We equip parcel sorting halls, in which a few hundred small robots share one raised deck. We need a mobile robot that takes one parcel on a tipping tray, drives it to a floor chute and tips it in.

1. Load: parcels up to 5 kg and 350 x 270 mm, with no overhang. The level tray must stand a 100 N proof load.
2. Chute: the rim is 50 mm high, and the robot's side stops up to 50 mm from it. The parcel must go over the rim, with the tray fully tipped within 1 s.
3. Travel: at least 2.5 m/s, speeding up at 2 m/s² with a parcel.
4. Room: it must turn on the spot inside a clear 600 mm square. Height with the tray level is at most 250 mm, mass at most 22 kg.
5. Floor: joints and dips of 3 mm without loss of drive.
6. Guidance: printed floor codes, 25 mm square, read at full speed. It must see an obstacle 3 m ahead.
7. Energy: 4 h of work per charge. Our docks have four sprung pins, 73 mm apart across and 65 and 105 mm above the floor, upper pair positive. They give 29 V and 40 A, and each pin pushes with 10 N.
8. Stopping: a stop button, or any loss of power, must bring it to rest within 2 m and leave the tray where it is. The deck is fenced.
9. Surroundings: indoors, 5 to 40 °C, cardboard dust, now and then a leaking parcel. Liquid must not reach the electronics.
10. Supply: 600 a year, at most 2,500 euros each, with 50,000 euros for tooling. The maker is a sheet-metal and machining shop. Its injection press takes pieces up to 200 mm, and two fitters assemble with hand tools.

**Design reasoning**

**What the brief means in numbers**

I plan for an 18 kg robot, 23 kg with a parcel. Speeding up at 2 m/s² takes 23 × 2 = 46 N at the floor. The hardest moment for balance is a parcel leaving the lip, far outside the wheels.

**Design decisions**

1. **A bowed outline that turns in 600 mm.** Two driven wheels sit at mid-length, with a castor ahead and one behind on the centreline. The skirt measures 490 x 400. A plain rectangle of that size would sweep 632 mm; the bowed plan with large corners sweeps about 510.

2. **A low floor plate with the castors through it.** The base plate is 6 mm aluminium with its top 22 mm above the floor. Each castor passes through a 100 mm hole and hangs from a sheet bridge 70 mm up. A flat plate on top of the castors would lift everything on it by 54 mm, and 215 + 54 = 269 mm breaks the height limit. In steel of the same thickness the plate would weigh about 4 kg more and bring the robot to its mass limit.

3. **Gearboxes inside the wheels.** The code camera must look down at the turning centre, so each motor may start only 20 mm from it. Motor 100, swing arm 14, gearbox 45 and wheel 35 in a row would end at 214 mm, but the shell's inside lies at 193.5 at most. With the 7:1 planetary gearbox inside the wheel, the row ends at 179.
   - Speed: 3,000 / 7 = 429 rpm on a 130 mm tyre gives 2.9 m/s.
   - Torque: I limit acceleration to 2.5 m/s², which asks 23 × 2.5 × 0.065 / 2 = 1.9 N m per wheel. The drive gives 4.2 rated, and the gearbox stands 15.

4. **One sprung axle that cannot roll.** Rigid wheels between two castors would hang over a dip. Separately sprung wheels would let the body lean as the tray tips. So both swing arms are joined by a beam and rise together.
   - On their 116 mm arms the wheels can rise 2°, or 4 mm, and drop 2.5°, or 5 mm. A drop of 4 mm would fall 0.7 mm short in a dip with a castor on a joint. The lamp board's rear corners are cut away, as the dropped motors would hang only 0.3 mm above them.
   - Each spring gives 33 N. At the wheel that is 33 × 168 / 116 = 48 N; the axle's own weight brings it to about 78 N.
   - The pivot is 22 mm high and 116 ahead, so 0.19 of a braking force comes off the wheel's load, while forward drive adds to it. At a friction of 0.6 the grip is at least F = 0.6 × (78 − 0.19F) = 42 N per wheel. The drivers allow 2.5 N m in travel, or 38 N, so the wheels don't spin on a level floor.

5. **A tray hinge deep in the body.** A hinge right under the lip would bring the lip only some 10 mm beyond the skirt, and the parcel could drop short of the chute. I put the hinge at x = 125, z = 65, 132 mm below the tray's face, and carry the tray on two 10 mm aluminium arms. At 60° the lip stands about 68 mm beyond the skirt, and its lowest edge is 63 mm above the floor. With a parcel's centre 300 mm out, the moment about the line of the castors is 49 N × 0.3 m = 15 N m, and the tipped tray adds 3. The sprung axle, with 2 × 78 N on wheels 160 mm out, holds 156 × 0.16 = 25 N m before the far wheel lifts. Slowing the tray adds to the load, by an amount still to be worked out.

6. **A crank that ends at its dead centres.** A motor on the hinge would carry the full (5 + 1.8) × 9.81 × 0.125 = 8.3 N m, and an overrun would drive the tray into the shell. A crank of 41 mm throw and a 171 mm link put level and full tilt at the two dead centres, so the tray can go no further.
   - Crank torque stays under 8.3 × 41/82 plus a tenth for the link's angle, about 5 N m before acceleration. The 100 W servo with 50:1 gearbox gives 12 rated and 24 peak; the gearbox stands 25.
   - At peak torque, mid-stroke, the link carries 24 / 0.041 = 585 N, about 5 N/mm² in its 14 x 8 waist.
   - The stroke is 172° at 360°/s, or 0.48 s plus ramps.
   - Level, the carrier rests on the hinge and, through two rubber buffers, on the shell's deck, where posts pass the load to the base plate.

7. **Formed covers.** Shell and tray are far over the 200 mm press limit, and large injection tools would eat the tooling money. Both are thermoformed in ABS and routed. The tray's ends stand 18 mm above its face to hold the parcel in braking; its long sides stand only 2 to 3 mm above it, so the parcel slides off.

8. **Leaks kept above the deck.** The shell has a closed deck that drains over the discharge side. The arms pass through two slots, each ringed by a 6 mm lip and closed by two strip brushes. No cable enters the tray.

9. **Reading codes at speed.** The hood leaves the lens a view about 62 mm wide on the floor. At 120 frames a second and 2.9 m/s the robot moves 24 mm per frame, so a 25 mm code near the middle falls whole into at least one. White lamps round the hood light it. A time-of-flight sensor rated for 4 m looks ahead.

10. **Energy and dock.** The lithium iron phosphate battery holds 25.6 V × 10 Ah = 256 Wh, or 4.3 h at an estimated mean of 60 W. At 40 A a full charge takes about 15 minutes. Two silvered copper bars sit behind four slots at the pins' places. A relay keeps the upper one cut off from the battery until the robot is docked.

11. **Stopping without power.** All three motors have spring-applied brakes. At a wheel the brake gives 0.32 × 7 / 0.065 = 34 N, below the 42 N grip. Two of them slow 23 kg at 3 m/s², so it stops from 2.9 m/s in 1.4 m. The tilt brake holds 16 N m at the crank. One contact of the stop button feeds the contactor's coil, and the other lies in the coil's return, so no single short defeats it.

12. **Cables.** Battery power runs through a 50 A breaker, a contactor and a fuse block to three servo drivers of one design, which saves a second driver board for the tilt. Clips hold the bundles off the arms and the crank. The shell's button and lamp hang on retractile leads.

**How the pieces are made at 600 a year**

- Laser-cut plate: base plate, tray carrier, tray arms, link and swing arms, with holes finished by drilling, reaming or milling.
- Laser and brake: castor bridges, tilt mount, charging portal, sensor bracket, battery strap and stops. Inside bends are one sheet thickness.
- Milled aluminium: uprights, swing brackets and beam ends, which set the axes. The crank is milled in 42CrMo4.
- Turned: hubs, swing and hinge pins, spring posts and caps, tray collars and cross rod. The rest posts are sawn from bar.
- Moulded: shell blocks, contact holders, tyres on their hubs. Skirt and lens hood are compression-moulded in rubber, as the skirt is far too long for the injection press.
- Others: the camera plate and the copper contacts are laser-cut and stay flat; stop washers and battery pads are die-cut; the wheel springs are coiled; the circuit boards are etched, populated and soldered.
- Bought: motors, gearboxes, castors, battery, switchgear, camera, sensors, bearings and screws.

**Order of assembly**

1. Press dowels into the base plate, glue in the window, and bolt on the castors with their bridges.
2. Fit battery stops, posts, lamp board and camera.
3. Build both wheel modules on the bench, join them by the beam, lower the axle onto its dowels and add the springs.
4. Fit boards, switchgear, portal and sensor bracket, then battery and strap.
5. Join tilt frame and gearmotor on the bench and lower them in together.
6. Fit the wheel drivers and finish the wiring.
7. Plug in the shell's leads and lower it over the arms; screw on shell and skirt from below.
8. Screw on carrier and tray from above.

For service, the main switch and both logic fuses are reached from below with nothing taken off. With tray, carrier, shell and skirt off, a wheel draws off sideways.

**Check against the brief**

1. Tipping 5 kg: met by calculation, about 5 N m at the crank before acceleration, against 12 rated. Parcel size: met, inside the rim; the largest cartons bear at their corners on the tray's sloping edge. 100 N proof: to be tested.
2. Chute: met in the middle of the lip, 63 mm height and 68 mm reach. Not shown where the corners of the longest parcel pass: about 51 mm leaves 1 mm for tolerances, so the tray must reach further there. Tipping time: 0.48 s leaves 0.5 s for the ramps; open until their torque is worked out.
3. Speed: met, 2.9 m/s. Acceleration: met, 2.5 m/s² with a parcel. Empty, the front castor may lift at that rate; to be tested, and a gentler limit for empty runs set.
4. Turning: met, 510 mm. Height: met, 215 mm. Mass: met on an estimate of 18 kg, still to be weighed.
5. Floor: met by calculation, at nominal sizes only. In a 3 mm dip each drive wheel still carries about 70 N. A front castor on a joint at the same time lifts the body at the wheels by 3 × 190 / 334 = 1.7 mm, so in a dip they must drop 4.7 mm and have 5. That leaves about 65 N on each, and a grip of at least 0.6 × 65 / (1 + 0.6 × 0.19) = 35 N, where 2 m/s² asks 46 / 2 = 23 N; to be tested. Tyre wear and castor tolerances can use up the last 0.3 mm, so the axle needs more drop.
6. Codes: view and frame rate suffice for a code within about 6 mm of the middle; reading at full speed is to be tested. Obstacle at 3 m: to be tested in hall light.
7. Run time: 4.3 h with little margin; to be tested, since the mean power is an estimate. A battery aged by over 6% misses 4 h at that mean, so it must be larger. Dock: met in place, voltage and current; the buyer must confirm that its pins reach 31 mm in from the skirt's edge. Against their 4 × 10 = 40 N the wheel brakes hold 2 × 34 = 68 N.
8. Stopping: 1.4 m at a friction of 0.6 leaves 0.2 s at full speed for contactor and brakes to act; not shown until that delay is known. Empty, the harder stop may unload the rear castor; to be tested, after a sum of the castor loads. The tray's brake: met, 16 N m against about 5.
9. Leaks, dust and work at 40 °C: to be tested; the brushes stop splashes, not a flood, so the electronics need drip covers, which aren't in the model yet. Charging with 40 A at 5 °C: to be asked of the battery's maker.
10. Cost: not costed, nor is the tooling; both need quotes before release. Formed covers, folded sheet and one driver design serve it. Press: met, 160 mm at most against 200. Two fitters with hand tools: not shown; the hours per robot and the means for pressing and staking have to be planned.

A trade-off I accept: changing the battery is workshop work, with tray, carrier and shell off, the arms tipped to carry the cross rod clear, and then the strap off. The shell's 1.5° draft is less than its forming tool would like, and stays open: the former must confirm it, or it must grow.

One hazard I don't accept: the tray passes close over the shell with no guard, so safety there rests on the fence and a torque limit that is still to be tested. Before release, opening the fence's gate must stop every robot, and measurements must show that the limit keeps the tray from crushing a finger, opening or closing. The first of these needs is missed, and the model has no such stop. Still to be worked out are the gate's switch, with the buyer, and a safety-rated radio link that also stops the robots when its signal fails; on the robot, the place and wiring of a receiver with one contact in each of the stop button's two circuits; and whether every robot comes to rest before someone at the gate can reach it.

design.py (build123d, millimetres) builds the pieces and their assembly, and ends with product, the parts list, where each made piece names the folder of its shop programs. Its other words: bodies: what moves as one, the first standing still; joins: how the copies of a body hold; joints: a tree, each at 0 in the pose drawn; stops: copies that meet at the end of a range; loops: pins that close a linkage; couples: gears, screws, belts and cables; rolls: how it runs on the floor; springs: their two ends; cables: drawn only; order: each copy with the way it comes from, and how far; show: about six seconds of the product at work; along: threaded on before the wire is fixed; bends: pressed aside as the other moves; carries: the load of its use; yearly: how many are made in a year; spec: the ratings, loads, sizes and flows of such a product; drives: what moves each axis; tools: tool points with their payload; unit: two parts of one bought reducer or screw. Part 1 of 3:

FILE: design.py
"""Tilt-tray parcel sorting robot. +y is forward, the charging slots look to -y, the tray tips to +x."""

import math
from bisect import bisect

from build123d import *


# Outside
LENGTH, WIDTH = 490, 400
BODY_FULLNESS, TRAY_FULLNESS = (2.7, 3.4), (3, 3.9)  # powers of x and y in the plan: bowed ends, straighter sides
FLOOR_GAP, SKIRT_TOP, SKIRT_PROUD, SKIRT_FLANGE = 13, 33, 4, 19
SKIRT_LEAD_IN = 2  # funnels the shell into the skirt
SHELL_WALL, SHELL_DRAFT, SHELL_CREST, DECK, DECK_INSET = 2.5, 1.5, 21, 170, 62  # the deck drains over the discharge side
TRAY_LENGTH, TRAY_WIDTH, TRAY_FACE = 436, 380, 197
TRAY_WALL, TRAY_FLOOR = 4.2, 4  # forming draws the floor thinner than the rim
TRAY_GAP = 3.5  # wide enough for two formed pieces that each stray 0.5, and for the buffers' give
TRAY_ROLL, TRAY_DRAFT, TRAY_INSET = 10, 8, 48
TRAY_SCREW_ROWS, TRAY_SCREW_PITCH, SINK_D = 210, 95, 10  # two rows of three countersunk screws, each in a sunk collar
TRAY_COLLAR_D, TRAY_COLLAR_T = 16, 1.4
TRAY_SLEEVE_D, TRAY_LAND, TRAY_PLAY = 10, 2.5, 0.5  # the screw clamps the sleeve to the carrier; the tray lies unsqueezed under the flange, free to grow
RIM_ROWS = [  # x, top of the shell, radius of its shoulder, top of the tray's rim
    (-200, 186, 7, 200), (-170, 186, 8, 200), (-135, 187, 11, 202), (-90, 192, 18, 206), (-45, 198, 22, 213), (-20, 199, 22, 215),
    (20, 199, 22, 215), (45, 198, 22, 213), (85, 191, 19, 207), (120, 178, 13, 202), (150, 171, 9, 200), (175, 170, 8, 199), (200, 170, 8, 199)]
STATIONS = 48  # sections round the plan
SLOT_L, SLOT_W, SLOT_PITCH, SLOT_HEIGHTS = 52, 10, 73, (65, 105)
ARM_SLOT_X, ARM_SLOT_L, ARM_SLOT_W = 63, 200, 18
LIP_L, LIP_W, LIP_CORNER, LIP_H, LIP_R = 210, 42, 14, 6, 5  # raised lips, closed all round, lead spills past the arm slots
BRUSH_W, BRUSH_BACK, BRUSH_T, BRISTLES_T = 17.5, 5, 1.5, 0.8  # two strip brushes meet over each arm slot
EYE_L, EYE_W, EYE_Z = 36, 18, 103  # window for the obstacle sensor
BUTTON_D, BUTTON_HOLE, BUTTON_L, BUTTON_THREAD = 19, 19.5, 24, 16
STOP_Z, POWER_Z, FINGER_HOLE = 150, 55, 20  # the power button lies sunk behind its hole, so that it isn't taken for the stop
PILOT_D, PILOT_HOLE, PILOT_L, PILOT_HEAD, PILOT_LENS, PILOT_NUT, PILOT_AT = 8, 8.2, 18, 10, 6, (10, 2), 1.6  # status lamp, on the front shoulder
SKIRT_SCREW_ANGLES, SKIRT_SCREW_INSET = (20, 72, 108, 160, 200, 252, 288, 340), 11
COLLAR_D, COLLAR_L, COLLAR_FLANGE, COLLAR_T = 6, 2.5, 10, 0.8  # the skirt's screws clamp these; the rubber is squeezed by a sixth
BLOCK_ANGLES, BLOCK_REACH, BLOCK_H, BLOCK_W, BLOCK_R, BLOCK_BOSS = (48, 132, 228, 312), 10, 14, 24, 125, 10

# Threads and fits
CLEAR = {3: 3.4, 4: 4.5, 5: 5.5, 6: 6.6}
PITCH = {3: 0.5, 4: 0.7, 5: 0.8, 6: 1}
CAP_HEAD = {3: 5.5, 4: 7, 5: 8.5, 6: 10}  # ISO 4762
KEY_SIZE = {3: 2.5, 4: 3, 5: 4, 6: 5}
NUT = {4: (7, 3.2), 5: (8, 4.7), 8: (13, 4)}  # ISO 4032; M8 x 1 is ISO 4035
WASHER, THICK_WASHER = {4: (4.3, 9, 0.8), 5: (5.3, 10, 1)}, (5.3, 15, 2)  # ISO 7089; DIN 7349 M5
CLINCH = {4: (5.4, 7.9, 2), 6: (8.75, 11.1, 4.1)}  # hole, body, height
STANDOFF_HOLE, CLIP_POST_HOLE = 4.2, 7.1  # self-clinching standoffs M3 and M4
LEAD_IN, RUNNING, PRESS, SEAT_TIGHT, JOURNAL_TIGHT = 0.5, 0.04, 0.04, 0.02, 0.01  # pressed seats are N7, journals m5
SEAT_FREE, SINK_HEAD = 0.02, 8.96  # sliding seats are G7; head of ISO 10642 M4
DOWEL_D, DOWEL_L, DOWEL_DEPTH = 4, 12, 8
DOWEL_SEAT = DOWEL_D - SEAT_TIGHT
ROD_GROOVE_D, CLIP_GROOVE_W = 11.5, 1.1  # DIN 471, on a shaft of 12
KEYWAY_DEPTH = 1.8  # DIN 6885, in the hub

# Base plate
PLATE_UNDER, PLATE_T, PLATE_INSET, PLATE_ARCS = 16, 6, 4.2, 24
PLATE_TOP = PLATE_UNDER + PLATE_T
SHELL_FOOT = PLATE_TOP + 0.5  # the shell stands on its blocks, not on its trimmed edge
WHEEL_NOTCH, GEAR_NOTCH = (140, 118), (132, 48)  # inner x and length; open to the edge, so that a wheel draws off sideways
PIVOT_HOLE = (117, 153, 28)  # from x, to x, length
CASTOR_HOLE_D, VIEW_D, GLASS_D, GLASS_T = 100, 48, 58, 2

# Drive wheels
WHEEL_D, WHEEL_W, TRACK, HUB_D = 130, 35, 320, 112
AXLE_Z = WHEEL_D / 2
WHEEL_MOTOR = dict(flange=60, plate=8, length=100, pilot=50, circle=70, screw=5, shaft=14, reach=30, key=5, leads=3)  # 60 mm servo frame, with brake
GLAND_L = 22
WHEEL_RATIO, WHEEL_SUN_D, WHEEL_PLANET_D = 7, 8.4, 25.2  # 12, 36 and 84 teeth of module 0.7
CARRIER_D, CARRIER_T, DRUM_D, DRUM_L, DRUM_FLANGE_D, DRUM_FLANGE_T = 82, 9, 80, 35, 104, 8
WHEEL_BEARING, WHEEL_BEARING_AT, PLANETS_AT, PLANET_W = (50, 65, 7), (11, 23), 32, 8  # 6810, from the gearbox's face
HUB_SCREWS, HUB_CIRCLE, HUB_SINK, HUB_RECESS_D, HUB_GROOVE = 8, 92, 7.5, 105, (109, 6)
TYRE_W, TYRE_CROWN, TYRE_EDGE = 30, 100, 3  # crowned, to turn on the spot; the mould centres the hub by the bare rim on each side

# Suspension
# A beam joins both swing arms to one axle, which rises and falls but can't roll. The pivot lies low and far ahead: a fifth of the traction acts as lift.
SWING_X, SWING_T, SWING_BOSS = 127, 14, 64
SWING_RISE, SWING_DROP = 2, 2.5  # the wheels drop further than they rise: a castor on a joint lifts the body over a dip
PIVOT_Y, PIVOT_Z, PIVOT_D, PIVOT_EYE, PIVOT_BUSH_L, PIVOT_PLAY = 116, PLATE_TOP, 10, 20, 12, 0.3
BEAM_Y, BEAM_Z, BEAM_W, BEAM_H, BEAM_DOWELS, BEAM_TAP, BEAM_NOSE = 108, 50, 15, 30, 20, 14, 9
TAIL_Y, TAIL_H, TAIL_END, TAIL_HOLE, TAIL_RISE, TAIL_DROP = -52, 12, 10, 9.5, 6.2, 7.7
BRACKET_T, BRACKET_L, BRACKET_Y, BRACKET_SCREWS, BRACKET_DOWELS, BRACKET_ROOT = 12, 55, 81, 13, 30, 3.5
PIN_HEAD_D, PIN_HEAD_T = 14, 2
POST_COLLAR_D, POST_STEM_D, STOP_D, STOP_T, POST_TAP = 14, 7, 12, 2, 10
SPRING_D, SPRING_WIRE, SPRING_COILS, SPRING_FITTED, SPRING_FREE = 15.5, 1.3, 8, 36, 62  # 33 N, which puts 78 N on each wheel
CAP_D, CAP_T = SPRING_D, 3
GEAR_X, BEAM_L = SWING_X + SWING_T / 2, 2 * SWING_X - SWING_T
BRACKET_X = GEAR_X + 1 + PIVOT_PLAY + BRACKET_T / 2  # beyond the bush's flange
HUB_SEAT = GEAR_X + CARRIER_T + 1 + DRUM_FLANGE_T - (TRACK - WHEEL_W) / 2
TAIL_UNDER = AXLE_Z - SWING_BOSS / 2
TAIL_TOP = TAIL_UNDER + TAIL_H
POST_COLLAR_H = TAIL_UNDER - TAIL_DROP - STOP_T - PLATE_TOP
POST_H = TAIL_TOP + TAIL_RISE + STOP_T - PLATE_TOP
CAP_H = SPRING_FITTED - TAIL_RISE - STOP_T + CAP_T

# Castors and their bridges
CASTOR_Y, CASTOR_D, CASTOR_W, CASTOR_H, CASTOR_TRAIL, CASTOR_PLATE, CASTOR_HOLES, CASTOR_T = 167, 50, 20, 70, 23, 60, 48, 2
CASTOR_HUB_D = 25  # round two ball bearings 626, 6 x 19 x 6
BRIDGE_T, BRIDGE_W, BRIDGE_SPAN, BRIDGE_FEET, BRIDGE_SCREWS = 3, 66, 134, 180, (166, 36)  # the feet end clear of the dowelled uprights
BRIDGE_TOP = CASTOR_H + BRIDGE_T

# Tray hinge
HINGE_X, HINGE_Z, TILT = 125, 65, 60
HINGE_BEARING, HINGE_COLLAR_D, HINGE_COLLAR_T = (12, 28, 8), 16, 2  # 6001
WAVE_WASHER, WAVE_H = (23, 27.6, 0.3), 1.4  # the rear bearing floats on it, and takes up 1 mm of error in the frame's width
UPRIGHT_T, UPRIGHT_W, UPRIGHT_FOOT, UPRIGHT_FOOT_T, UPRIGHT_BORE, UPRIGHT_SCREWS, UPRIGHT_DOWELS, UPRIGHT_ROOT = 12, 40, 68, 10, 23, 56, 24, 3.5
ARM_Y, ARM_T, ARM_HUB, ARM_RAIL_H, ARM_RAIL_ENDS = 125, 10, 32, 10, (-30, 45)
ARM_NECK, FRAME_SCREWS_X, TRAY_DOWEL_X = (-16, 10), (-23, 36), 0
ARM_KNUCKLE, ARM_THROAT, ARM_HEEL, ARM_BEND_R = (71, 137), (32, 126), (22, 103), 11  # a goose neck: at full tilt a finger still has room at the slot's end
FRAME_T, FRAME_W, FRAME_RAIL, FRAME_RIB = 5, 274, 24, 16
REST_X, REST_BAR, BUFFER_D, BUFFER_H, BUFFER_STUD = -108, 12, 15, 15, 7.5  # the carrier's buffers press on the closed deck, where a post backs it; their studs end short of the tray
FRAME_UNDER = TRAY_FACE - TRAY_FLOOR - FRAME_T
RAIL_UNDER = FRAME_UNDER - ARM_RAIL_H
REST_H = DECK - SHELL_WALL - PLATE_TOP
UPRIGHT_Y = ARM_Y + ARM_T / 2 + HINGE_COLLAR_T
UPRIGHTS_AT = (UPRIGHT_Y, -UPRIGHT_Y - WAVE_H)

# Tilt drive
# Level and full tilt lie at the crank's two dead centres: however far the crank overruns, the tray goes no further.
ROD_RADIUS, ROD_ANGLE, ROD_D, ROD_JOURNAL, ROD_SPIGOT, ROD_TAP = 82, 134, 14, 12, 10, 12
CRANK_X, CRANK_Z, CRANK_Y, CRANK_THROW, CRANK_T, CRANK_HUB, CRANK_EYE = -60, 101, 50, 41, 12, 26, 18
LINK_L, LINK_T, LINK_WALL, LINK_WAIST, CRANK_PIN_D, CRANK_PIN_L, LINK_PLAY = 171, 8, 4, 14, 8, 10, 0.1
CRANK_JOINT = dict(bore=CRANK_PIN_D, outside=16, width=8, race=5, ball=13)  # spherical plain bearings, ISO 12240-1: GE8C
ROD_JOINT = dict(bore=ROD_JOURNAL, outside=22, width=10, race=7, ball=18)  # GE12C; the two take up the bent mount's errors
STAKE_LIP, STAKE_LAND, STAKE_GROOVE = 0.25, 0.6, 0.6  # a ring punch closes the link's eyes over both edges of each race
TILT_MOTOR = dict(flange=40, plate=5, length=95, pilot=30, circle=46, screw=4, shaft=8, reach=25, key=3, leads=3)  # 40 mm servo frame, with brake
TILT_RATIO, REDUCER_D, REDUCER_L, REDUCER_PILOT, REDUCER_CIRCLE, REDUCER_SHAFT, REDUCER_KEY = 50, 52, 58, 30, 42, 12, 4
MOUNT_Y, MOUNT_T, MOUNT_W, MOUNT_TOP, MOUNT_FOOT, MOUNT_SCREWS, MOUNT_SCREW = 68, 4, 100, 160, 28, (62, 84), 20
PROX_D, PROX_L, PROX_RADIUS, PROX_GAP = 8, 36, 38, 1
REDUCER_Y = MOUNT_Y + MOUNT_T
CRANK_SPACER = CRANK_PIN_L - CRANK_JOINT["width"]
LINK_Y = CRANK_Y - CRANK_SPACER - CRANK_JOINT["width"] / 2  # the link's middle plane
ROD_SHOULDER = LINK_Y - ROD_JOINT["width"] / 2
ROD_GROOVE = LINK_Y + ROD_JOINT["width"] / 2 + LINK_PLAY
ROD_HALF = ARM_Y - ARM_T / 2
ROD_END = ARM_Y + ARM_T / 2 - 0.5

# Battery, switchgear and charging
BATTERY, BATTERY_Y, BATTERY_POSTS, BATTERY_DATA_X, BATTERY_POST_Z, BATTERY_PLAY = (228, 80, 88), -76, (-92, -67), -49, 96, 0.5  # its sockets lie under closed deck
CHOCK_T, CHOCK_W, CHOCK_H, CHOCK_FOOT, CHOCK_X, CHOCK_SCREWS, CHOCK_SCREW = 2, 50, 30, 17, 65, 34, 11.5
PAD_T, PAD_SQUEEZED, PAD_SIZE, PAD_X = 4, 3, (36, 40), 92
STRAP_T, STRAP_W, STRAP_Y, STRAP_FEET, STRAP_SCREWS, STRAP_SHELF = 2, 48, -90, 270, (256, 28), (-89, 46, -19)
STRAP_SPAN = BATTERY[0] + 2
STRAP_UNDER = PLATE_TOP + BATTERY[2] + PAD_SQUEEZED
RELAY, FUSE_BLOCK, BREAKER = (28, 30, 30), (60, 30, 24), (19, 51, 42)  # bodies
RELAY_X, RELAY_STUDS, BOOT_D, BOOT_H, GEAR_EAR, GEAR_FOOT_T = 47, 14, 8, 7, 12, 3
BREAKER_AT, BREAKER_STUDS, BREAKER_SCREWS, BREAKER_TAP, ROCKER, ROCKER_HOLE = (-112, -172), 30, 42, 5, (15, 31, 4), (17, 33)  # the rocker lies sunk in the base plate
FUSES_AT, FUSE_HOLE, FUSE_NUT = ((-150, -135), (112, -178)), 12.5, (15, 3)  # panel holders for fuses 5 x 20, IEC 60127; their caps face the floor
FUSE_D, FUSE_THREAD, FUSE_L, FUSE_CAP_D, FUSE_CAP_T, FUSE_TABS = 12, 14, 30, 15, 2.5, 5
PORTAL_Y, PORTAL_T, PORTAL_W, PORTAL_LEG, PORTAL_TOP, PORTAL_BAR, PORTAL_FOOT, PORTAL_SCREW = -207, 3, 164, 18, 130, 14, 22, 15
HOLDER, HOLDER_WALL, HOLDER_DROP, HOLDER_EAR, HOLDER_DRAFT = (132, 34, 18), 2.5, 5, 14, 1
CONTACT, CONTACT_T, CONTACT_SCREWS, CONTACT_SCREW_DROP = (122, 24), 2, 84, 5  # copper fills the view through each slot; the screws lie below it
CONTACT_SLEEVE_D = 8  # copper sleeves carry the clamp and the current through the holder's floor
HOLDER_SCREWS = PORTAL_W - PORTAL_LEG

# Clips that hold the cables off the arms and the crank
BUNDLE_D, PAIR_D, CLIP_T, CLIP_W, CLIP_LEG = 10, 7, 1.2, 10, 8
BUNDLE_CLIP_Z, PAIR_CLIP_Z = 118, 143  # screws in the rest posts
MOUNT_STUDS = [(-50, 138), (-18, 88)]  # x and z on the tilt mount
BRIDGE_CLIP_AT, STRAP_CLIP_AT, CLIP_POST_H, CLIP_TAB = (-23, 126), (-36, -126), 25, 16

# Sensors
CAMERA_POSTS, CAMERA_PLATE, CAMERA_PLATE_T, CAMERA_BODY, CAMERA_SCREWS, LENS_D, LENS_L = (28, 60), (36, 68), 2, 29, 20, 14, 18
LAMP_SIZE, LAMP_GAP, LAMP_HOLE, CAMERA_GAP = (58, 68), 5, 35, 30
LAMP_NOTCH = (10.5, 22)  # off each rear corner, under the wheel motors
HOOD_D, HOOD_WALL, HOOD_GRIP, HOOD_TIGHT = 34, 2, 8, 0.2
EYE_Y, EYE_T, EYE_BRACKET_W, EYE_LEG, EYE_ARCH, EYE_FOOT, EYE_FOOT_SCREW = 231, 3, 96, 18, 14, 22, 15
EYE_BODY, EYE_NOSE, EYE_EAR_T, EYE_SCREWS = (30, 14, 20), 7, 3, 44

# Boards; sockets: kind, x, y and turn on their board
BOARD_T, BOARD_R, BOARD_HOLE, BOARD_GAP = 1.6, 3, 3.2, 10
DRIVER, DRIVER_HOLES, WHEEL_DRIVERS_AT, TILT_DRIVER_AT = (64, 92), (54, 82), ((-55, -67), (13, -67)), (50, 66)
MAIN, MAIN_HOLES, MAIN_AT = (104, 64), (64, 46), (20, CASTOR_Y)
SOCKETS = {"power": (12, 8, 20), "motor": (17, 8, 20), "inlet": (16, 8.5, 16), "pair": (7.5, 5.8, 10), "coils": (12.5, 5.8, 10), "lamp": (7, 5, 4),
           **{poles: (2 * poles + 2, 4.5, 8) for poles in (2, 3, 4, 5, 6, 8)}}  # on one board, sockets of a kind have the same pins
POWER_PINS = {"power": (2, 5, 1.8), "motor": (3, 3.5, 1.8), "inlet": (4, 3.96, 1.7)}  # poles, pitch and hole of XT30, MR30 and JST VH
DRIVER_SOCKETS = {"supply": ("power", 10, -40, 0), "motor": ("motor", 26, 0, 90), "encoder": (8, -8, 40, 0), "brake": ("pair", 9, 41, 0),
                  "bus in": (5, -9, -41, 0), "bus out": (5, -28, -29, 90)}
MAIN_SOCKETS = {"supply": ("inlet", -46, -5, 90), "coils": ("coils", -47, 12, 90), "wheel bus": (5, -47, -21, 90),
                "tilt home": (3, -22, -27, 0), "tilt end": (3, -11, -27, 0), "lamp": (2, -1, -27, 0), "camera": (4, 9, -27, 0), "tilt bus": (5, 21.5, -27, 0),
                "eye": (4, -21, 27, 0), "power button": ("pair", -10, 27, 0), "shell": (6, 3, 27, 0)}
LAMP_SOCKETS = {"supply": ("lamp", 0, -30, 0)}
LAMP_Z = PLATE_TOP + LAMP_GAP
CAMERA_PLATE_Z = LAMP_Z + BOARD_T + CAMERA_GAP
LENS_Z = CAMERA_PLATE_Z + CAMERA_PLATE_T - LENS_L

SIDES = (1, -1)
X, Y, Z = Vector(1, 0, 0), Vector(0, 1, 0), Vector(0, 0, 1)
UP = (Align.CENTER, Align.CENTER, Align.MIN)
DOWN = (Align.CENTER, Align.CENTER, Align.MAX)


def polar(radius, angle):
    return Vector(radius * math.cos(math.radians(angle)), radius * math.sin(math.radians(angle)))


def grid(along_x, along_y, x=0, y=0):
    """The corners of a rectangle about x, y."""
    return [(x + i * along_x / 2, y + j * along_y / 2) for i in SIDES for j in SIDES]


def ear_holes(body, x=0, y=0):
    """The two fixing holes of a relay or the fuse block."""
    return [(x, y + side * (body[1] + GEAR_EAR) / 2) for side in SIDES]


def at(x, y, z, axis=Z, x_dir=None):
    """The place of a piece whose own z points along axis."""
    return Plane((x, y, z), x_dir or (Y if abs(axis.X) > 0.9 else X), axis).location


def rod_centre(tilt):
    return Vector(HINGE_X, HINGE_Z) + polar(ROD_RADIUS, ROD_ANGLE - tilt)


def crank_angle(tilt):
    """Where the crank points, from +x toward +z, at this tilt of the tray."""
    to_rod = rod_centre(tilt) - Vector(CRANK_X, CRANK_Z)
    return math.degrees(math.atan2(to_rod.Y, to_rod.X) + math.acos((CRANK_THROW**2 + to_rod.length**2 - LINK_L**2) / (2 * CRANK_THROW * to_rod.length)))


ROD = rod_centre(0)
CRANK_PIN = Vector(CRANK_X, CRANK_Z) + polar(CRANK_THROW, crank_angle(0))
CRANK_STROKE = crank_angle(0) - crank_angle(TILT)
PROX_AT = [polar(PROX_RADIUS, crank_angle(tilt)) for tilt in (0, TILT)]


# The skin


def rim(x, column):
    """A column of RIM_ROWS at x, on a curve that never overshoots the rows."""
    xs, values = [row[0] for row in RIM_ROWS], [row[column] for row in RIM_ROWS]
    rates = [(b - a) / (q - p) for a, b, p, q in zip(values, values[1:], xs, xs[1:])]
    slopes = [0, *(2 * p * q / (p + q) if p * q > 0 else 0 for p, q in zip(rates, rates[1:])), 0]
    k = bisect(xs, x) - 1
    h = xs[k + 1] - xs[k]
    t = (x - xs[k]) / h
    return (1 + 2 * t) * (1 - t) ** 2 * values[k] + t * t * (3 - 2 * t) * values[k + 1] + h * t * (1 - t) * ((1 - t) * slopes[k] - t * slopes[k + 1])


def plan(angle, width, length, fullness, z):
    way, r = polar(1, angle), 1
    for _ in range(20):
        r /= (abs(r * way.X) ** fullness[0] + abs(r * way.Y) ** fullness[1]) ** (2 / sum(fullness))
    return Vector(width / 2 * r * way.X, length / 2 * r * way.Y, z)


def body_plan(angle, inset=0, z=0):
    return plan(angle, WIDTH - 2 * inset, LENGTH - 2 * inset, BODY_FULLNESS, z)


def tray_plan(angle, inset=0, z=0):
    return plan(angle, TRAY_WIDTH - 2 * inset, TRAY_LENGTH - 2 * inset, TRAY_FULLNESS, z)


def rolled(u, foot, top, radius, draft, inset, level):
    """Inset and height on the section of a formed edge: u runs up the wall to 1, over the shoulder to 2, and down to the level middle at 3."""
    lean = math.radians(draft)
    knee = top - radius * (1 - math.sin(lean))
    crest = (knee - foot) * math.tan(lean) + radius * math.cos(lean)
    if u <= 1:
        return (knee - foot) * u * math.tan(lean), foot + (knee - foot) * u
    if u <= 2:
        turn = lean + (math.pi / 2 - lean) * (u - 1)
        return crest - radius * math.cos(turn), top - radius * (1 - math.sin(turn))
    return crest + (inset - crest) * (u - 2), level + (top - level) * (1 + math.cos(math.pi * (u - 2))) / 2


def shell_point(angle, u):
    x = body_plan(angle, SHELL_CREST).X
    inset, z = rolled(u, SHELL_FOOT, rim(x, 1), rim(x, 2), SHELL_DRAFT, DECK_INSET - SKIRT_PROUD, DECK)
    return body_plan(angle, SKIRT_PROUD + inset, z)


def tray_point(angle, u):
    x = tray_plan(angle).X
    return tray_plan(angle, *rolled(u, rim(x, 1) + TRAY_GAP, rim(x, 3), TRAY_ROLL, TRAY_DRAFT, TRAY_INSET, TRAY_FACE))


def normal(point, angle, u):
    return (point(angle + 0.1, u) - point(angle - 0.1, u)).cross(point(angle, u + 0.001) - point(angle, u - 0.001)).normalized()


def beneath(point, angle, u, depth):
    """The point at this depth under the skin; the trimmed edge is level across the wall."""
    out = normal(point, angle, u) if u < 3 else Z
    return point(angle, u) - (Vector(out.X, out.Y) / (1 - out.Z**2) if u <= 0 else out) * depth


def ring(point):
    """A closed curve through point(angle) all round the plan."""
    return Wire([Edge.make_spline([point(360 * k / STATIONS) for k in range(STATIONS)], periodic=True, parameters=list(range(STATIONS + 1)))])


def skin(point, depth=0, thinning=0):
    """The faces of wall, shoulder, inner slope and level middle, and the ring on which they start."""
    level = lambda u: ring(lambda angle: beneath(point, angle, u, depth - thinning * max(u - 2, 0)))
    bands = [(0, 1), [1 + k / 4 for k in range(5)], [2 + k / 6 for k in range(7)]]
    return [*(face for band in bands for face in Shell.make_loft([level(u) for u in band]).faces()), Face(level(3))], level(0)


def formed(point, wall, thinning=0):
    (outer, outer_edge), (inner, inner_edge) = skin(point), skin(point, wall, thinning)
    return Solid(Shell([*outer, *Shell.make_loft([outer_edge, inner_edge]).faces(), *inner]))


def filled(point, depth=0):
    """The solid under a skin whose trimmed edge is level."""
    faces, edge = skin(point, depth)
    return Solid(Shell([Face(edge), *faces]))


def arm_lips(depth=0):
    """The two beads that are formed in the deck, with flanks of 45 degrees, at this depth under the skin."""
    inset = 2 * depth * math.tan(math.radians(45 / 2))
    with BuildPart() as lips:
        with BuildSketch(Plane.XY.offset(DECK + LIP_H - depth)):
            with Locations(*ARM_SLOTS):
                RectangleRounded(LIP_L - inset, LIP_W - inset, LIP_CORNER - inset / 2)
        extrude(amount=-LIP_H - 1, taper=-45)
        fillet(lips.edges().group_by(Axis.Z)[-1], LIP_R - depth)
    return lips.part


def band(*rows):
    """A solid loft of the body's plan through rows of inset and height."""
    return Solid.make_loft([ring(lambda angle: body_plan(angle, inset, z)) for inset, z in rows], ruled=True)


def front_wall(z):
    """y of the shell's outside, in the middle of the front end."""
    return LENGTH / 2 - SKIRT_PROUD - (z - SHELL_FOOT) * math.tan(math.radians(SHELL_DRAFT))


def block_place(angle):
    """On the axis of a shell screw, with x toward the wall."""
    out = normal(shell_point, angle, 0)
    out = Vector(out.X, out.Y).normalized()
    x, y, _ = beneath(shell_point, angle, 0, SHELL_WALL) - out * BLOCK_REACH
    return at(x, y, PLATE_TOP, Z, out)


SLOTS = [(side * SLOT_PITCH / 2, z) for z in SLOT_HEIGHTS for side in SIDES]
ARM_SLOTS = [(ARM_SLOT_X, side * ARM_Y) for side in SIDES]
BLOCKS = [block_place(angle) for angle in BLOCK_ANGLES]
SHELL_SCREWS = [(place.position.X, place.position.Y) for place in BLOCKS]
SKIRT_SCREWS = [tuple(body_plan(angle, SKIRT_SCREW_INSET))[:2] for angle in SKIRT_SCREW_ANGLES]
TRAY_SCREWS = [(side * TRAY_SCREW_ROWS / 2, k * TRAY_SCREW_PITCH) for side in SIDES for k in (-1, 0, 1)]
PILOT = at(*shell_point(90, PILOT_AT), normal(shell_point, 90, PILOT_AT))

# Places on the base plate
BRIDGE_FIXINGS = [p for side in SIDES for p in grid(*BRIDGE_SCREWS, 0, side * CASTOR_Y)]
BRACKET_FIXINGS = grid(2 * BRACKET_X, BRACKET_SCREWS, 0, BRACKET_Y)
UPRIGHT_FIXINGS, UPRIGHT_PINS = ([(HINGE_X + way * apart / 2, y + side * UPRIGHT_T / 2) for side, y in zip(SIDES, UPRIGHTS_AT) for way in SIDES] for apart in (UPRIGHT_SCREWS, UPRIGHT_DOWELS))
PLATE_PINS = UPRIGHT_PINS + grid(2 * BRACKET_X, BRACKET_DOWELS, 0, BRACKET_Y)
MOUNT_FIXINGS = [(CRANK_X + side * apart / 2, MOUNT_Y + MOUNT_SCREW) for side in SIDES for apart in MOUNT_SCREWS]
STRAP_FIXINGS = grid(*STRAP_SCREWS, 0, STRAP_Y)
CHOCKS = [at(side * CHOCK_X, BATTERY_Y + way * (BATTERY[1] / 2 + BATTERY_PLAY), PLATE_TOP, Z, way * Y) for way in SIDES for side in SIDES]
CHOCK_HOLES = [(CHOCK_SCREW, side * CHOCK_SCREWS / 2) for side in SIDES]
CHOCK_FIXINGS = [tuple((place * Pos(x, y)).position)[:2] for place in CHOCKS for x, y in CHOCK_HOLES]
PORTAL_FIXINGS = [(side * HOLDER_SCREWS / 2, PORTAL_Y - PORTAL_SCREW) for side in SIDES]
EYE_FIXINGS = [(side * (EYE_BRACKET_W - EYE_LEG) / 2, EYE_Y - EYE_FOOT_SCREW) for side in SIDES]
BREAKER_HOLES = [(0, side * BREAKER_SCREWS / 2) for side in SIDES]
BREAKER_FIXINGS = [(BREAKER_AT[0] + x, BREAKER_AT[1] + y) for x, y in BREAKER_HOLES]
CAMERA_FIXINGS = grid(*CAMERA_POSTS)
TILT_DRIVER_FIXINGS = grid(*DRIVER_HOLES[::-1], *TILT_DRIVER_AT)
SPRING_POSTS = [(side * SWING_X, TAIL_Y) for side in SIDES]
REST_POSTS = [(REST_X, side * ARM_Y) for side in SIDES]
PLATE_TAPS = {3: CAMERA_FIXINGS + TILT_DRIVER_FIXINGS, 4: STRAP_FIXINGS + CHOCK_FIXINGS + PORTAL_FIXINGS + EYE_FIXINGS + SKIRT_SCREWS,
              5: BRIDGE_FIXINGS + BRACKET_FIXINGS + UPRIGHT_FIXINGS + MOUNT_FIXINGS}

# Places on the bridges and on the strap
MAIN_FIXINGS = grid(*MAIN_HOLES, MAIN_AT[0])
GEAR_FIXINGS = [p for body, x in ((RELAY, -RELAY_X), (FUSE_BLOCK, 0), (RELAY, RELAY_X)) for p in ear_holes(body, x)]
WHEEL_DRIVER_FIXINGS = [p for x, y in WHEEL_DRIVERS_AT for p in grid(*DRIVER_HOLES, x, y)]


# Features that several pieces share


def bore(d, z0, z1, places=((0, 0),)):
    """Plain holes along z."""
    with Locations(*[(x, y, z0) for x, y in places]):
        Cylinder(d / 2, z1 - z0, align=UP, mode=Mode.SUBTRACT)


def boss(d, z0, z1, places=((0, 0),)):
    with Locations(*[(x, y, z0) for x, y in places]):
        Cylinder(d / 2, z1 - z0, align=UP)


def drilled(place, d, depth, tap=0, tap_depth=0):
    """A blind hole with the drill's point, along -z of place; a thread stands at its major diameter."""
    with Locations(place):
        Cylinder(d / 2, depth, align=DOWN, mode=Mode.SUBTRACT)
        if tap:
            Cylinder(tap / 2, tap_depth, align=DOWN, mode=Mode.SUBTRACT)
    with Locations(place * Pos(0, 0, -depth)):
        Cone(0, d / 2, 0.3 * d, align=DOWN, mode=Mode.SUBTRACT)


def tapped(place, d, depth):
    drilled(place, d - PITCH[d], depth + 4 * PITCH[d], d, depth)


def lead_in(place, d, size=LEAD_IN):
    """A 45 degree chamfer at the mouth of a hole that runs along -z of place."""
    with Locations(place):
        Cone(d / 2, d / 2 + size, size, align=DOWN, mode=Mode.SUBTRACT)


def countersunk(places, z, t):
    """Holes for ISO 10642 M4 through a wall under z."""
    with Locations(*[(x, y, z) for x, y in places]):
        CounterSinkHole(CLEAR[4] / 2, SINK_D / 2, t + 1, 90)


def turned(*corners):
    """The section through corners of diameter and z, revolved about z."""
    with BuildPart() as piece:
        with BuildSketch(Plane.XZ):
            Polygon(*[(d / 2, z) for d, z in corners], align=None)
        revolve(axis=Axis.Z)
    return piece.part


def bent(t, width, *corners):
    """A strip along y, bent at one thickness of inside radius; corners (x, z) lie on its middle plane."""
    with BuildPart() as strip:
        with BuildSketch(Plane.XZ):
            with BuildLine() as middle:
                FilletPolyline(*corners, radius=1.5 * t)
            trace(middle.line, line_width=t)
        extrude(amount=width / 2, both=True)
    return strip.part


def hat(t, width, span, height, feet):
    """A hat section on z = 0: span and height are clear inside."""
    x, z = (span + t) / 2, height + t / 2
    return bent(t, width, (-feet / 2, t / 2), (-x, t / 2), (-x, z), (x, z), (x, t / 2), (feet / 2, t / 2))


def angle_bracket(t, width, foot, height):
    """An L with its heel at the origin, its foot along +x and its leg along +z."""
    return bent(t, width, (foot, t / 2), (t / 2, t / 2), (t / 2, height))


def round_ends(piece, axis, along, radius, ends=(0, -1)):
    """Rounds the corners at the ends of a sheet piece; its thickness lies along axis."""
    groups = piece.edges().filter_by(axis).group_by(along)
    fillet([edge for end in ends for edge in groups[end]], radius)


# Covers


def make_shell():
    with BuildPart() as shell:
        add(filled(shell_point))
        add(arm_lips())
        add(filled(shell_point, SHELL_WALL), mode=Mode.SUBTRACT)
        add(arm_lips(SHELL_WALL), mode=Mode.SUBTRACT)
        with BuildSketch(Plane.XZ.offset(LENGTH / 2)):
            with Locations(*SLOTS):
                SlotOverall(SLOT_L, SLOT_W)
        extrude(amount=-20, mode=Mode.SUBTRACT)
        with BuildSketch(Plane.XZ.offset(-LENGTH / 2)):
            with Locations((0, EYE_Z)):
                SlotOverall(EYE_L, EYE_W)
            with Locations((0, STOP_Z)):
                Circle(BUTTON_HOLE / 2)
            with Locations((0, POWER_Z)):
                Circle(FINGER_HOLE / 2)
        extrude(amount=20, mode=Mode.SUBTRACT)
        with Locations(PILOT):
            Cylinder(PILOT_HOLE / 2, 4 * SHELL_WALL, mode=Mode.SUBTRACT)
        with BuildSketch(Plane.XY.offset(DECK - 7)):  # the tray's arms swing through the deck
            with Locations(*ARM_SLOTS):
                SlotOverall(ARM_SLOT_L, ARM_SLOT_W)
        extrude(amount=20, mode=Mode.SUBTRACT)
    return shell.part


def make_tray():
    with BuildPart() as tray:
        add(formed(tray_point, TRAY_WALL, TRAY_WALL - TRAY_FLOOR))
        with Locations(*[(x, y, TRAY_FACE) for x, y in TRAY_SCREWS]):
            CounterBoreHole(TRAY_SLEEVE_D / 2 + TRAY_PLAY, TRAY_COLLAR_D / 2 + TRAY_PLAY, TRAY_FLOOR - TRAY_LAND, TRAY_FLOOR + 1)
    return tray.part


def make_tray_collar():
    top = TRAY_LAND + TRAY_COLLAR_T
    with BuildPart() as collar:
        boss(TRAY_SLEEVE_D, 0, TRAY_LAND)
        boss(TRAY_COLLAR_D, TRAY_LAND, top)
        countersunk([(0, 0)], top, top)
    return collar.part


def make_skirt():
    with BuildPart() as skirt:
        add(band((2, FLOOR_GAP), (0, PLATE_UNDER), (0.3, SKIRT_TOP - 1), (1, SKIRT_TOP)))
        add(band((SKIRT_PROUD - 0.1, PLATE_UNDER), (SKIRT_PROUD - 0.2, SKIRT_TOP - 2 * SKIRT_LEAD_IN), (SKIRT_PROUD - SKIRT_LEAD_IN - 0.2, SKIRT_TOP + 0.2)), mode=Mode.SUBTRACT)
        add(band((SKIRT_FLANGE + 0.2, FLOOR_GAP - 1), (SKIRT_FLANGE, PLATE_UNDER + 1)), mode=Mode.SUBTRACT)
        bore(COLLAR_D + 0.2, FLOOR_GAP, PLATE_UNDER, SKIRT_SCREWS)
        with BuildSketch(Plane.XY.offset(FLOOR_GAP)):  # notches for the shell's screws
            with Locations(*[Pos(0, 0, -PLATE_TOP) * place * Pos(-5, 0) for place in BLOCKS]):
                SlotCenterToCenter(10, 11)
        extrude(amount=PLATE_UNDER - FLOOR_GAP, mode=Mode.SUBTRACT)
    return skirt.part


def block_hole():
    """The hole of a shell block: the tapered seat of a heat-set insert M4 x 8."""
    return turned((0, 0), (5, 0), (4.75, BLOCK_H), (0, BLOCK_H))


def make_shell_block():
    lean = BLOCK_H * math.tan(math.radians(SHELL_DRAFT))
    with BuildPart() as block:
        with Locations((BLOCK_REACH - BLOCK_R, 0)):  # the glue face follows the shell's corner
            Cone(BLOCK_R, BLOCK_R - lean, BLOCK_H, align=UP)
            Cone(BLOCK_R - SHELL_WALL - lean, BLOCK_R - SHELL_WALL - lean / 2, BLOCK_H, align=UP, mode=Mode.SUBTRACT)
        with BuildSketch():
            Rectangle(3 * BLOCK_REACH, BLOCK_W)
        extrude(amount=BLOCK_H, taper=SHELL_DRAFT, mode=Mode.INTERSECT)
        with BuildSketch():
            Rectangle(BLOCK_REACH - 1, SHELL_WALL, align=(Align.MIN, Align.CENTER))
        extrude(amount=BLOCK_H, taper=1)
        Cone(BLOCK_BOSS / 2 - 0.5, BLOCK_BOSS / 2 - 0.5 - lean / 2, BLOCK_H, align=UP)
        fillet(block.edges().filter_by(GeomType.ELLIPSE).filter_by(lambda edge: abs(edge.center().Y) < SHELL_WALL), 0.8)  # the rib's roots
        add(block_hole(), mode=Mode.SUBTRACT)
    return block.part


# Chassis


def make_base_plate():
    edge = lambda k: body_plan(360 * k / PLATE_ARCS, PLATE_INSET)
    with BuildPart() as plate:
        with BuildSketch() as outline:
            with BuildLine():
                for k in range(PLATE_ARCS):
                    ThreePointArc(edge(k), edge(k + 0.5), edge(k + 1))
            make_face()
            for x, length in (WHEEL_NOTCH, GEAR_NOTCH):
                with PolarLocations(x, 2):
                    Rectangle(WIDTH / 2, length, align=(Align.MIN, Align.CENTER), mode=Mode.SUBTRACT)
            fillet(outline.vertices().filter_by(lambda v: abs(v.Y) < WHEEL_NOTCH[1] / 2 + 0.1), 3)
            with Locations(*[(side * sum(PIVOT_HOLE[:2]) / 2, PIVOT_Y - 1) for side in SIDES]):
                RectangleRounded(PIVOT_HOLE[1] - PIVOT_HOLE[0], PIVOT_HOLE[2], 3, mode=Mode.SUBTRACT)
            with Locations(BREAKER_AT):
                RectangleRounded(*ROCKER_HOLE, 3, mode=Mode.SUBTRACT)
        extrude(amount=PLATE_T)
        bore(CASTOR_HOLE_D, 0, PLATE_T, [(0, side * CASTOR_Y) for side in SIDES])
        bore(VIEW_D, 0, PLATE_T)
        bore(GLASS_D + 2, PLATE_T - GLASS_T, PLATE_T)
        for d, places in PLATE_TAPS.items():
            bore(d, 0, PLATE_T, places)
        bore(DOWEL_SEAT, 0, PLATE_T, PLATE_PINS)
        bore(CLEAR[4], 0, PLATE_T, SHELL_SCREWS + SPRING_POSTS + REST_POSTS)
        bore(CLEAR[3], 0, PLATE_T, BREAKER_FIXINGS)
        bore(FUSE_HOLE, 0, PLATE_T, FUSES_AT)
    return plate.part


def clip_tab(x, y, root, under, t):
    """A tab that runs back from a sheet's edge at y = root, with the hole for a clip's post at x, y."""
    with BuildPart() as tab:
        with BuildSketch(Plane.XY.offset(under)):
            with Locations((x, y - CLIP_TAB / 2)):
                RectangleRounded(CLIP_TAB, root - y + CLIP_TAB / 2 + 3, 3, align=(Align.CENTER, Align.MIN))
        extrude(amount=t)
    add(tab.part)
    bore(CLIP_POST_HOLE, under, under + t, [(x, y)])


def bridge(holes, d):
    """A castor's bridge on z = 0, with further holes in its top."""
    with BuildPart() as piece:
        add(hat(BRIDGE_T, BRIDGE_W, BRIDGE_SPAN, CASTOR_H - PLATE_TOP, BRIDGE_FEET))
        round_ends(piece, Axis.Z, Axis.X, 4)
        bore(CLEAR[5], 0, BRIDGE_T, grid(*BRIDGE_SCREWS))
        bore(CLINCH[6][0], 0, BRIDGE_TOP, grid(CASTOR_HOLES, CASTOR_HOLES))
        bore(d, 0, BRIDGE_TOP, holes)
    return piece.part


def make_front_bridge():
    with BuildPart() as piece:
        add(bridge(MAIN_FIXINGS, STANDOFF_HOLE))
        clip_tab(BRIDGE_CLIP_AT[0], BRIDGE_CLIP_AT[1] - CASTOR_Y, -BRIDGE_W / 2, CASTOR_H - PLATE_TOP, BRIDGE_T)
    return piece.part


def make_rear_bridge():
    return bridge(GEAR_FIXINGS, 4)


def make_battery_strap():  # its top is the wheel drivers' shelf
    under, (x0, x1, y1) = STRAP_UNDER - PLATE_TOP, STRAP_SHELF
    with BuildPart() as strap:
        add(hat(STRAP_T, STRAP_W, STRAP_SPAN, under, STRAP_FEET))
        round_ends(strap, Axis.Z, Axis.X, 4)
        with BuildSketch(Plane.XY.offset(under)):
            with Locations((x0, 0)):
                RectangleRounded(x1 - x0, y1 - STRAP_Y, 4, align=(Align.MIN, Align.MIN))
        extrude(amount=STRAP_T)
        bore(CLEAR[4], 0, STRAP_T, grid(*STRAP_SCREWS))
        clip_tab(STRAP_CLIP_AT[0], STRAP_CLIP_AT[1] - STRAP_Y, -STRAP_W / 2, under, STRAP_T)
        bore(STANDOFF_HOLE, under, under + STRAP_T, [(x, y - STRAP_Y) for x, y in WHEEL_DRIVER_FIXINGS])
    return strap.part


def make_battery_stop():  # two ahead of the pack and two behind it take a collision's shock
    with BuildPart() as stop:
        add(angle_bracket(CHOCK_T, CHOCK_W, CHOCK_FOOT, CHOCK_H))
        round_ends(stop, Axis.X, Axis.Z, 4, ends=(-1,))
        round_ends(stop, Axis.Z, Axis.X, 3, ends=(-1,))
        bore(CLEAR[4], 0, CHOCK_T, CHOCK_HOLES)
    return stop.part


def make_battery_pad():  # the strap squeezes it by a quarter, close to each leg
    with BuildPart() as pad:
        with BuildSketch():
            RectangleRounded(*PAD_SIZE, 5)
        extrude(amount=PAD_T)
    return pad.part


def make_rest_post():
    with BuildPart() as post:
        Box(REST_BAR, REST_BAR, REST_H, align=UP)
        tapped(at(0, 0, 0, -Z), 4, POST_TAP + 2)
        with Locations(*[at(0, 0, z - PLATE_TOP, X) for z in (BUNDLE_CLIP_Z, PAIR_CLIP_Z)]):
            Cylinder(4 / 2, REST_BAR, mode=Mode.SUBTRACT)
    return post.part


# Wheels and suspension


def make_wheel_hub():  # z runs outward from its inner face; groove and knurl key the tyre
    root, (near, far) = HUB_GROOVE[0], ((WHEEL_W - side * HUB_GROOVE[1]) / 2 for side in SIDES)
    with BuildPart() as hub:
        add(turned((HUB_RECESS_D + 2 * LEAD_IN, 0), (HUB_D, 0), (HUB_D, near), (root, near), (root, far), (HUB_D, far), (HUB_D, WHEEL_W),
                   (DRUM_D + 2 * LEAD_IN, WHEEL_W), (DRUM_D, WHEEL_W - LEAD_IN), (DRUM_D, HUB_SEAT + LEAD_IN), (DRUM_D + 2 * LEAD_IN, HUB_SEAT),
                   (HUB_RECESS_D, HUB_SEAT), (HUB_RECESS_D, LEAD_IN)))
        with Locations((0, 0, WHEEL_W)):
            with PolarLocations(HUB_CIRCLE / 2, HUB_SCREWS):
                CounterBoreHole(CLEAR[4] / 2, (CAP_HEAD[4] + 1) / 2, HUB_SINK, WHEEL_W)
    return hub.part


def make_tyre():
    near, far = ((WHEEL_W - side * TYRE_W) / 2 for side in SIDES)
    shoulder = WHEEL_D / 2 - TYRE_CROWN + math.sqrt(TYRE_CROWN**2 - (TYRE_W / 2) ** 2)
    with BuildPart() as tyre:
        with BuildSketch(Plane.XZ) as outline:
            with BuildLine():
                Polyline((shoulder, near), (HUB_D / 2, near), (HUB_D / 2, far), (shoulder, far))
                ThreePointArc((shoulder, far), (WHEEL_D / 2, WHEEL_W / 2), (shoulder, near))
            make_face()
            fillet(outline.vertices().group_by(Axis.X)[-1], TYRE_EDGE)
            with Locations((HUB_D / 2, WHEEL_W / 2)):
                Rectangle(HUB_D - HUB_GROOVE[0], HUB_GROOVE[1])
        revolve(axis=Axis.Z)
    return tyre.part


BEAM_PINS = [(BEAM_Y, BEAM_Z + side * BEAM_DOWELS / 2) for side in SIDES]


def make_swing_arm():  # about the wheel's axis, x forward and y up
    drop, half, eye = PIVOT_Z - AXLE_Z, SWING_BOSS / 2, PIVOT_EYE / 2
    nose, (under, over) = BEAM_Y + BEAM_NOSE, (BEAM_Z - side * (BEAM_H / 2 + 3) - AXLE_Z for side in SIDES)
    tail, top = TAIL_Y - TAIL_END, TAIL_TOP - AXLE_Z
    with BuildPart() as arm:
        with BuildSketch() as outline:
            with BuildLine():
                Polyline((PIVOT_Y + eye, drop), (PIVOT_Y + eye, under), (nose, under + eye), (nose, over), (half, half / 2), (half, half), (-half, half),
                         (-half, top), (tail, top), (tail, -half), (PIVOT_Y - eye, -half), (PIVOT_Y - eye, drop))
                ThreePointArc((PIVOT_Y - eye, drop), (PIVOT_Y, drop - eye), (PIVOT_Y + eye, drop))
            make_face()
            fillet(outline.vertices().filter_by(lambda v: v.X > TAIL_Y and v.Y > drop + 1), 6)
            fillet(outline.vertices().filter_by(lambda v: v.X < TAIL_Y), 2)
        extrude(amount=SWING_T / 2, both=True)
        Hole(WHEEL_MOTOR["pilot"] / 2)
        with PolarLocations(WHEEL_MOTOR["circle"] / 2, 4, 45):
            Hole(CLEAR[5] / 2)
        with Locations((PIVOT_Y, drop)):
            Hole(PIVOT_D / 2 + 1)
        with Locations((BEAM_Y, BEAM_Z - AXLE_Z)):
            Hole(CLEAR[6] / 2)
        with Locations(*[(y, z - AXLE_Z) for y, z in BEAM_PINS]):
            Hole((DOWEL_D + SEAT_FREE) / 2)
        with Locations(at(TAIL_Y, -half, 0, Y)):
            Cylinder(TAIL_HOLE / 2, TAIL_H, align=UP, mode=Mode.SUBTRACT)
        for side in SIDES:
            lead_in(at(0, 0, side * SWING_T / 2, side * Z), WHEEL_MOTOR["pilot"])
            lead_in(at(PIVOT_Y, drop, side * SWING_T / 2, side * Z), PIVOT_D + 2)
    return arm.part


def make_axle_beam():  # y up; its milled ends set both wheels parallel
    with BuildPart() as beam:
        Box(BEAM_L, BEAM_H, BEAM_W)
        for side in SIDES:
            tapped(at(side * BEAM_L / 2, 0, 0, side * X), 6, BEAM_TAP)
            for way in SIDES:
                drilled(at(side * BEAM_L / 2, way * BEAM_DOWELS / 2, 0, side * X), DOWEL_SEAT, DOWEL_DEPTH)
    return beam.part


def make_swing_bracket():  # about the pivot, x forward and y up; its eye hangs through the base plate
    height = PIVOT_EYE / 2
    with BuildPart() as bracket:
        with BuildSketch() as outline:
            Circle(PIVOT_EYE / 2)
            Rectangle(BRACKET_L, height, align=(Align.MAX, Align.MIN))
            fillet(outline.vertices().filter_by(lambda v: abs(v.Y) < 0.1 and -BRACKET_L + 1 < v.X < 0), BRACKET_ROOT)
        extrude(amount=BRACKET_T / 2, both=True)
        Hole(PIVOT_D / 2)
        for side in SIDES:
            lead_in(at(0, 0, side * BRACKET_T / 2, side * Z), PIVOT_D)
            for d, apart in ((CLEAR[5], BRACKET_SCREWS), (DOWEL_D + 0.1, BRACKET_DOWELS)):
                with Locations(at(BRACKET_Y + side * apart / 2 - PIVOT_Y, 0, 0, Y)):
                    Cylinder(d / 2, height, align=UP, mode=Mode.SUBTRACT)
    return bracket.part


def make_swing_pin():  # pressed into its bracket up to the head
    seat, d, end = PIVOT_D + PRESS, PIVOT_D - RUNNING, BRACKET_T + PIVOT_BUSH_L + 1
    return turned((0, -PIN_HEAD_T), (PIN_HEAD_D, -PIN_HEAD_T), (PIN_HEAD_D, 0), (seat, 0), (seat, BRACKET_T - 1), (d, BRACKET_T - LEAD_IN),
                  (d, end - LEAD_IN), (d - 2 * LEAD_IN, end), (0, end))


def make_spring_post():
    with BuildPart() as post:
        add(turned((0, 0), (POST_COLLAR_D, 0), (POST_COLLAR_D, POST_COLLAR_H), (POST_STEM_D, POST_COLLAR_H), (POST_STEM_D, POST_H - 0.3), (POST_STEM_D - 0.6, POST_H), (0, POST_H)))
        tapped(at(0, 0, 0, -Z), 4, POST_TAP + 1)
        tapped(at(0, 0, POST_H), 4, POST_TAP + 1)
    return post.part


def make_spring_cap():  # its sleeve guides the spring and backs the upper stop washer
    return turned((CLEAR[4], 0), (STOP_D - 0.6, 0), (STOP_D, 0.3), (STOP_D, CAP_H - CAP_T), (CAP_D, CAP_H - CAP_T), (CAP_D, CAP_H), (CLEAR[4], CAP_H))


def tube(inside, outside, length):
    with BuildPart() as piece:
        boss(outside, 0, length)
        bore(inside, 0, length)
    return piece.part


def make_stop_washer():
    return tube(POST_STEM_D - 0.2, STOP_D, STOP_T)


def make_wheel_spring():
    return tube(SPRING_D - 2 * SPRING_WIRE, SPRING_D, SPRING_FITTED)

# Tray hinge and linkage


def make_upright():  # about the hinge, y up; the bearing slides in from z = 0
    floor, r = PLATE_TOP - HINGE_Z, UPRIGHT_W / 2
    with BuildPart() as upright:
        with BuildSketch() as outline:
            Circle(r)
            Rectangle(UPRIGHT_W, -floor, align=(Align.CENTER, Align.MAX))
            with Locations((0, floor)):
                Rectangle(UPRIGHT_FOOT, UPRIGHT_FOOT_T, align=(Align.CENTER, Align.MIN))
            fillet(outline.vertices().group_by(Axis.Y)[1].filter_by(lambda v: abs(v.X) < r + 1), UPRIGHT_ROOT)
        extrude(amount=-UPRIGHT_T)
        bore(UPRIGHT_BORE, -UPRIGHT_T, 0)
        bore(HINGE_BEARING[1] + SEAT_FREE, -HINGE_BEARING[2], 0)
        lead_in(at(0, 0, 0), HINGE_BEARING[1])
        for side in SIDES:
            with Locations(at(side * UPRIGHT_SCREWS / 2, floor, -UPRIGHT_T / 2, Y)):
                Cylinder(CLEAR[5] / 2, UPRIGHT_FOOT_T, align=UP, mode=Mode.SUBTRACT)
            drilled(at(side * UPRIGHT_DOWELS / 2, floor, -UPRIGHT_T / 2, -Y), DOWEL_D + 0.1, DOWEL_DEPTH)
    return upright.part


def make_hinge_pin():  # z = 0 is the arm's outer face
    d, seat, end = HINGE_BEARING[0] + JOURNAL_TIGHT, HINGE_BEARING[0] + PRESS, HINGE_COLLAR_T + HINGE_BEARING[2] + 1
    return turned((0, -ARM_T), (seat - 2 * LEAD_IN, -ARM_T), (seat, LEAD_IN - ARM_T), (seat, 0), (HINGE_COLLAR_D, 0), (HINGE_COLLAR_D, HINGE_COLLAR_T),
                  (d, HINGE_COLLAR_T), (d, end - LEAD_IN), (d - 2 * LEAD_IN, end), (0, end))


def make_tray_arm():  # about the hinge, y up
    spot = lambda x, z: (x - HINGE_X, z - HINGE_Z)
    (tail, nose), (back, front) = ARM_RAIL_ENDS, ARM_NECK
    hub = [polar(ARM_HUB / 2, angle) for angle in (47, -35, -118)]
    with BuildPart() as arm:
        with BuildSketch() as outline:
            with BuildLine():
                Polyline(hub[0], spot(*ARM_KNUCKLE), spot(*ARM_THROAT), spot(front, RAIL_UNDER), spot(nose, RAIL_UNDER), spot(nose, FRAME_UNDER),
                         spot(tail, FRAME_UNDER), spot(tail, RAIL_UNDER), spot(back, RAIL_UNDER), spot(*ARM_HEEL), hub[2])
                ThreePointArc(*hub)
            make_face()
            fillet(outline.vertices().filter_by(lambda v: ARM_HUB < v.Y < RAIL_UNDER - HINGE_Z - 1), ARM_BEND_R)
            fillet(outline.vertices().filter_by(lambda v: v.Y > RAIL_UNDER - HINGE_Z - 1), 3)
        extrude(amount=ARM_T / 2, both=True)
        Hole(HINGE_BEARING[0] / 2)
        with Locations(spot(ROD.X, ROD.Y)):
            Hole(ROD_SPIGOT / 2)
        with Locations(*[at(*spot(x, RAIL_UNDER), 0, Y) for x in FRAME_SCREWS_X]):
            Cylinder(4 / 2, ARM_RAIL_H, align=UP, mode=Mode.SUBTRACT)
        drilled(at(*spot(TRAY_DOWEL_X, FRAME_UNDER), 0, Y), DOWEL_SEAT, DOWEL_DEPTH)
    return arm.part


def make_cross_rod():  # z is the robot's y; the groove takes a circlip DIN 471 12 x 1
    spigot, journal = ROD_SPIGOT - RUNNING, ROD_JOURNAL - RUNNING
    with BuildPart() as rod:
        add(turned((0, -ROD_END), (spigot - 2 * LEAD_IN, -ROD_END), (spigot, LEAD_IN - ROD_END), (spigot, -ROD_HALF), (ROD_D, -ROD_HALF), (ROD_D, ROD_SHOULDER),
                   (journal, ROD_SHOULDER), (journal, ROD_GROOVE), (ROD_GROOVE_D, ROD_GROOVE), (ROD_GROOVE_D, ROD_GROOVE + CLIP_GROOVE_W),
                   (journal, ROD_GROOVE + CLIP_GROOVE_W), (journal, ROD_HALF), (spigot, ROD_HALF), (spigot, ROD_END - LEAD_IN), (spigot - 2 * LEAD_IN, ROD_END), (0, ROD_END)))
        for side in SIDES:
            tapped(at(0, 0, side * ROD_END, side * Z), 5, ROD_TAP)
            lead_in(at(0, 0, side * ROD_END, side * Z), 5)
    return rod.part


LINK_SEATS = [(x, joint["outside"] - SEAT_TIGHT) for x, joint in ((0, CRANK_JOINT), (LINK_L, ROD_JOINT))]


def link_blank():
    """The link before its bearings are pressed in and staked."""
    with BuildPart() as link:
        with BuildSketch() as outline:
            Rectangle(LINK_L, LINK_WAIST, align=(Align.MIN, Align.CENTER))
            for x, d in LINK_SEATS:
                with Locations((x, 0)):
                    Circle(round(d) / 2 + LINK_WALL)
            fillet(outline.vertices().filter_by(lambda v: abs(v.Y) > 1), 10)
        extrude(amount=LINK_T / 2, both=True)
        for x, d in LINK_SEATS:
            bore(d, -LINK_T / 2, LINK_T / 2, [(x, 0)])
            lead_in(at(x, 0, LINK_T / 2), d)
    return link.part


def make_link():  # from the crank pin along x to the cross rod
    face = LINK_T / 2
    with BuildPart() as link:
        add(link_blank())
        for (x, d), joint in zip(LINK_SEATS, (CRANK_JOINT, ROD_JOINT)):
            edge, lip, punch = joint["race"] / 2, d - 2 * STAKE_LIP, d + 2 * STAKE_LAND
            with Locations(*[at(x, 0, 0, side * Z) for side in SIDES]):
                add(turned((lip, edge), (punch, edge), (punch, face), (lip, face)))
                add(turned((punch + STAKE_GROOVE, edge), (punch + 2 * STAKE_GROOVE, face), (punch, face)), mode=Mode.SUBTRACT)
    return link.part


def make_crank():  # the pin lies at -x; keyway DIN 6885, 4 wide
    flank = math.degrees(math.acos((CRANK_HUB - CRANK_EYE) / 2 / CRANK_THROW))
    hub, eye = polar(CRANK_HUB / 2, 180 - flank), polar(CRANK_EYE / 2, 180 - flank) - X * CRANK_THROW
    with BuildPart() as crank:
        with BuildSketch():
            Polygon((hub.X, hub.Y), (eye.X, eye.Y), (eye.X, -eye.Y), (hub.X, -hub.Y), align=None)
            Circle(CRANK_HUB / 2)
            with Locations((-CRANK_THROW, 0)):
                Circle(CRANK_EYE / 2)
        extrude(amount=CRANK_T)
        bore(REDUCER_SHAFT, 0, CRANK_T)
        bore(6, 0, CRANK_T, [(-CRANK_THROW, 0)])
        lead_in(at(0, 0, CRANK_T), REDUCER_SHAFT)
        Box(REDUCER_SHAFT / 2 + KEYWAY_DEPTH, REDUCER_KEY, CRANK_T, align=(Align.MIN, Align.CENTER, Align.MIN), mode=Mode.SUBTRACT)
        with Locations(at(0, 0, CRANK_T / 2, X)):
            Cylinder(4 / 2, CRANK_HUB, align=UP, mode=Mode.SUBTRACT)
    return crank.part


def make_tilt_mount():  # x is the robot's y; its tall head guards the crank from the slot in the deck
    with BuildPart() as mount:
        add(angle_bracket(MOUNT_T, MOUNT_W, MOUNT_FOOT, MOUNT_TOP - PLATE_TOP))
        round_ends(mount, Axis.Z, Axis.X, 4, ends=(-1,))
        round_ends(mount, Axis.X, Axis.Z, 8, ends=(-1,))
        with BuildSketch(Plane.YZ):
            with Locations((0, CRANK_Z - PLATE_TOP)):
                Circle(REDUCER_PILOT / 2 + 0.1)
                with PolarLocations(REDUCER_CIRCLE / 2, 4, 45):
                    Circle(CLEAR[4] / 2)
                with Locations(*[(-p.X, p.Y) for p in PROX_AT]):
                    Circle(PROX_D / 2 + 0.25)
            with Locations(*[(CRANK_X - x, z - PLATE_TOP) for x, z in MOUNT_STUDS]):
                Circle(4 / 2)
        extrude(amount=MOUNT_T, mode=Mode.SUBTRACT)
        bore(CLEAR[5], 0, MOUNT_T, [(y - MOUNT_Y, CRANK_X - x) for x, y in MOUNT_FIXINGS])
    return mount.part
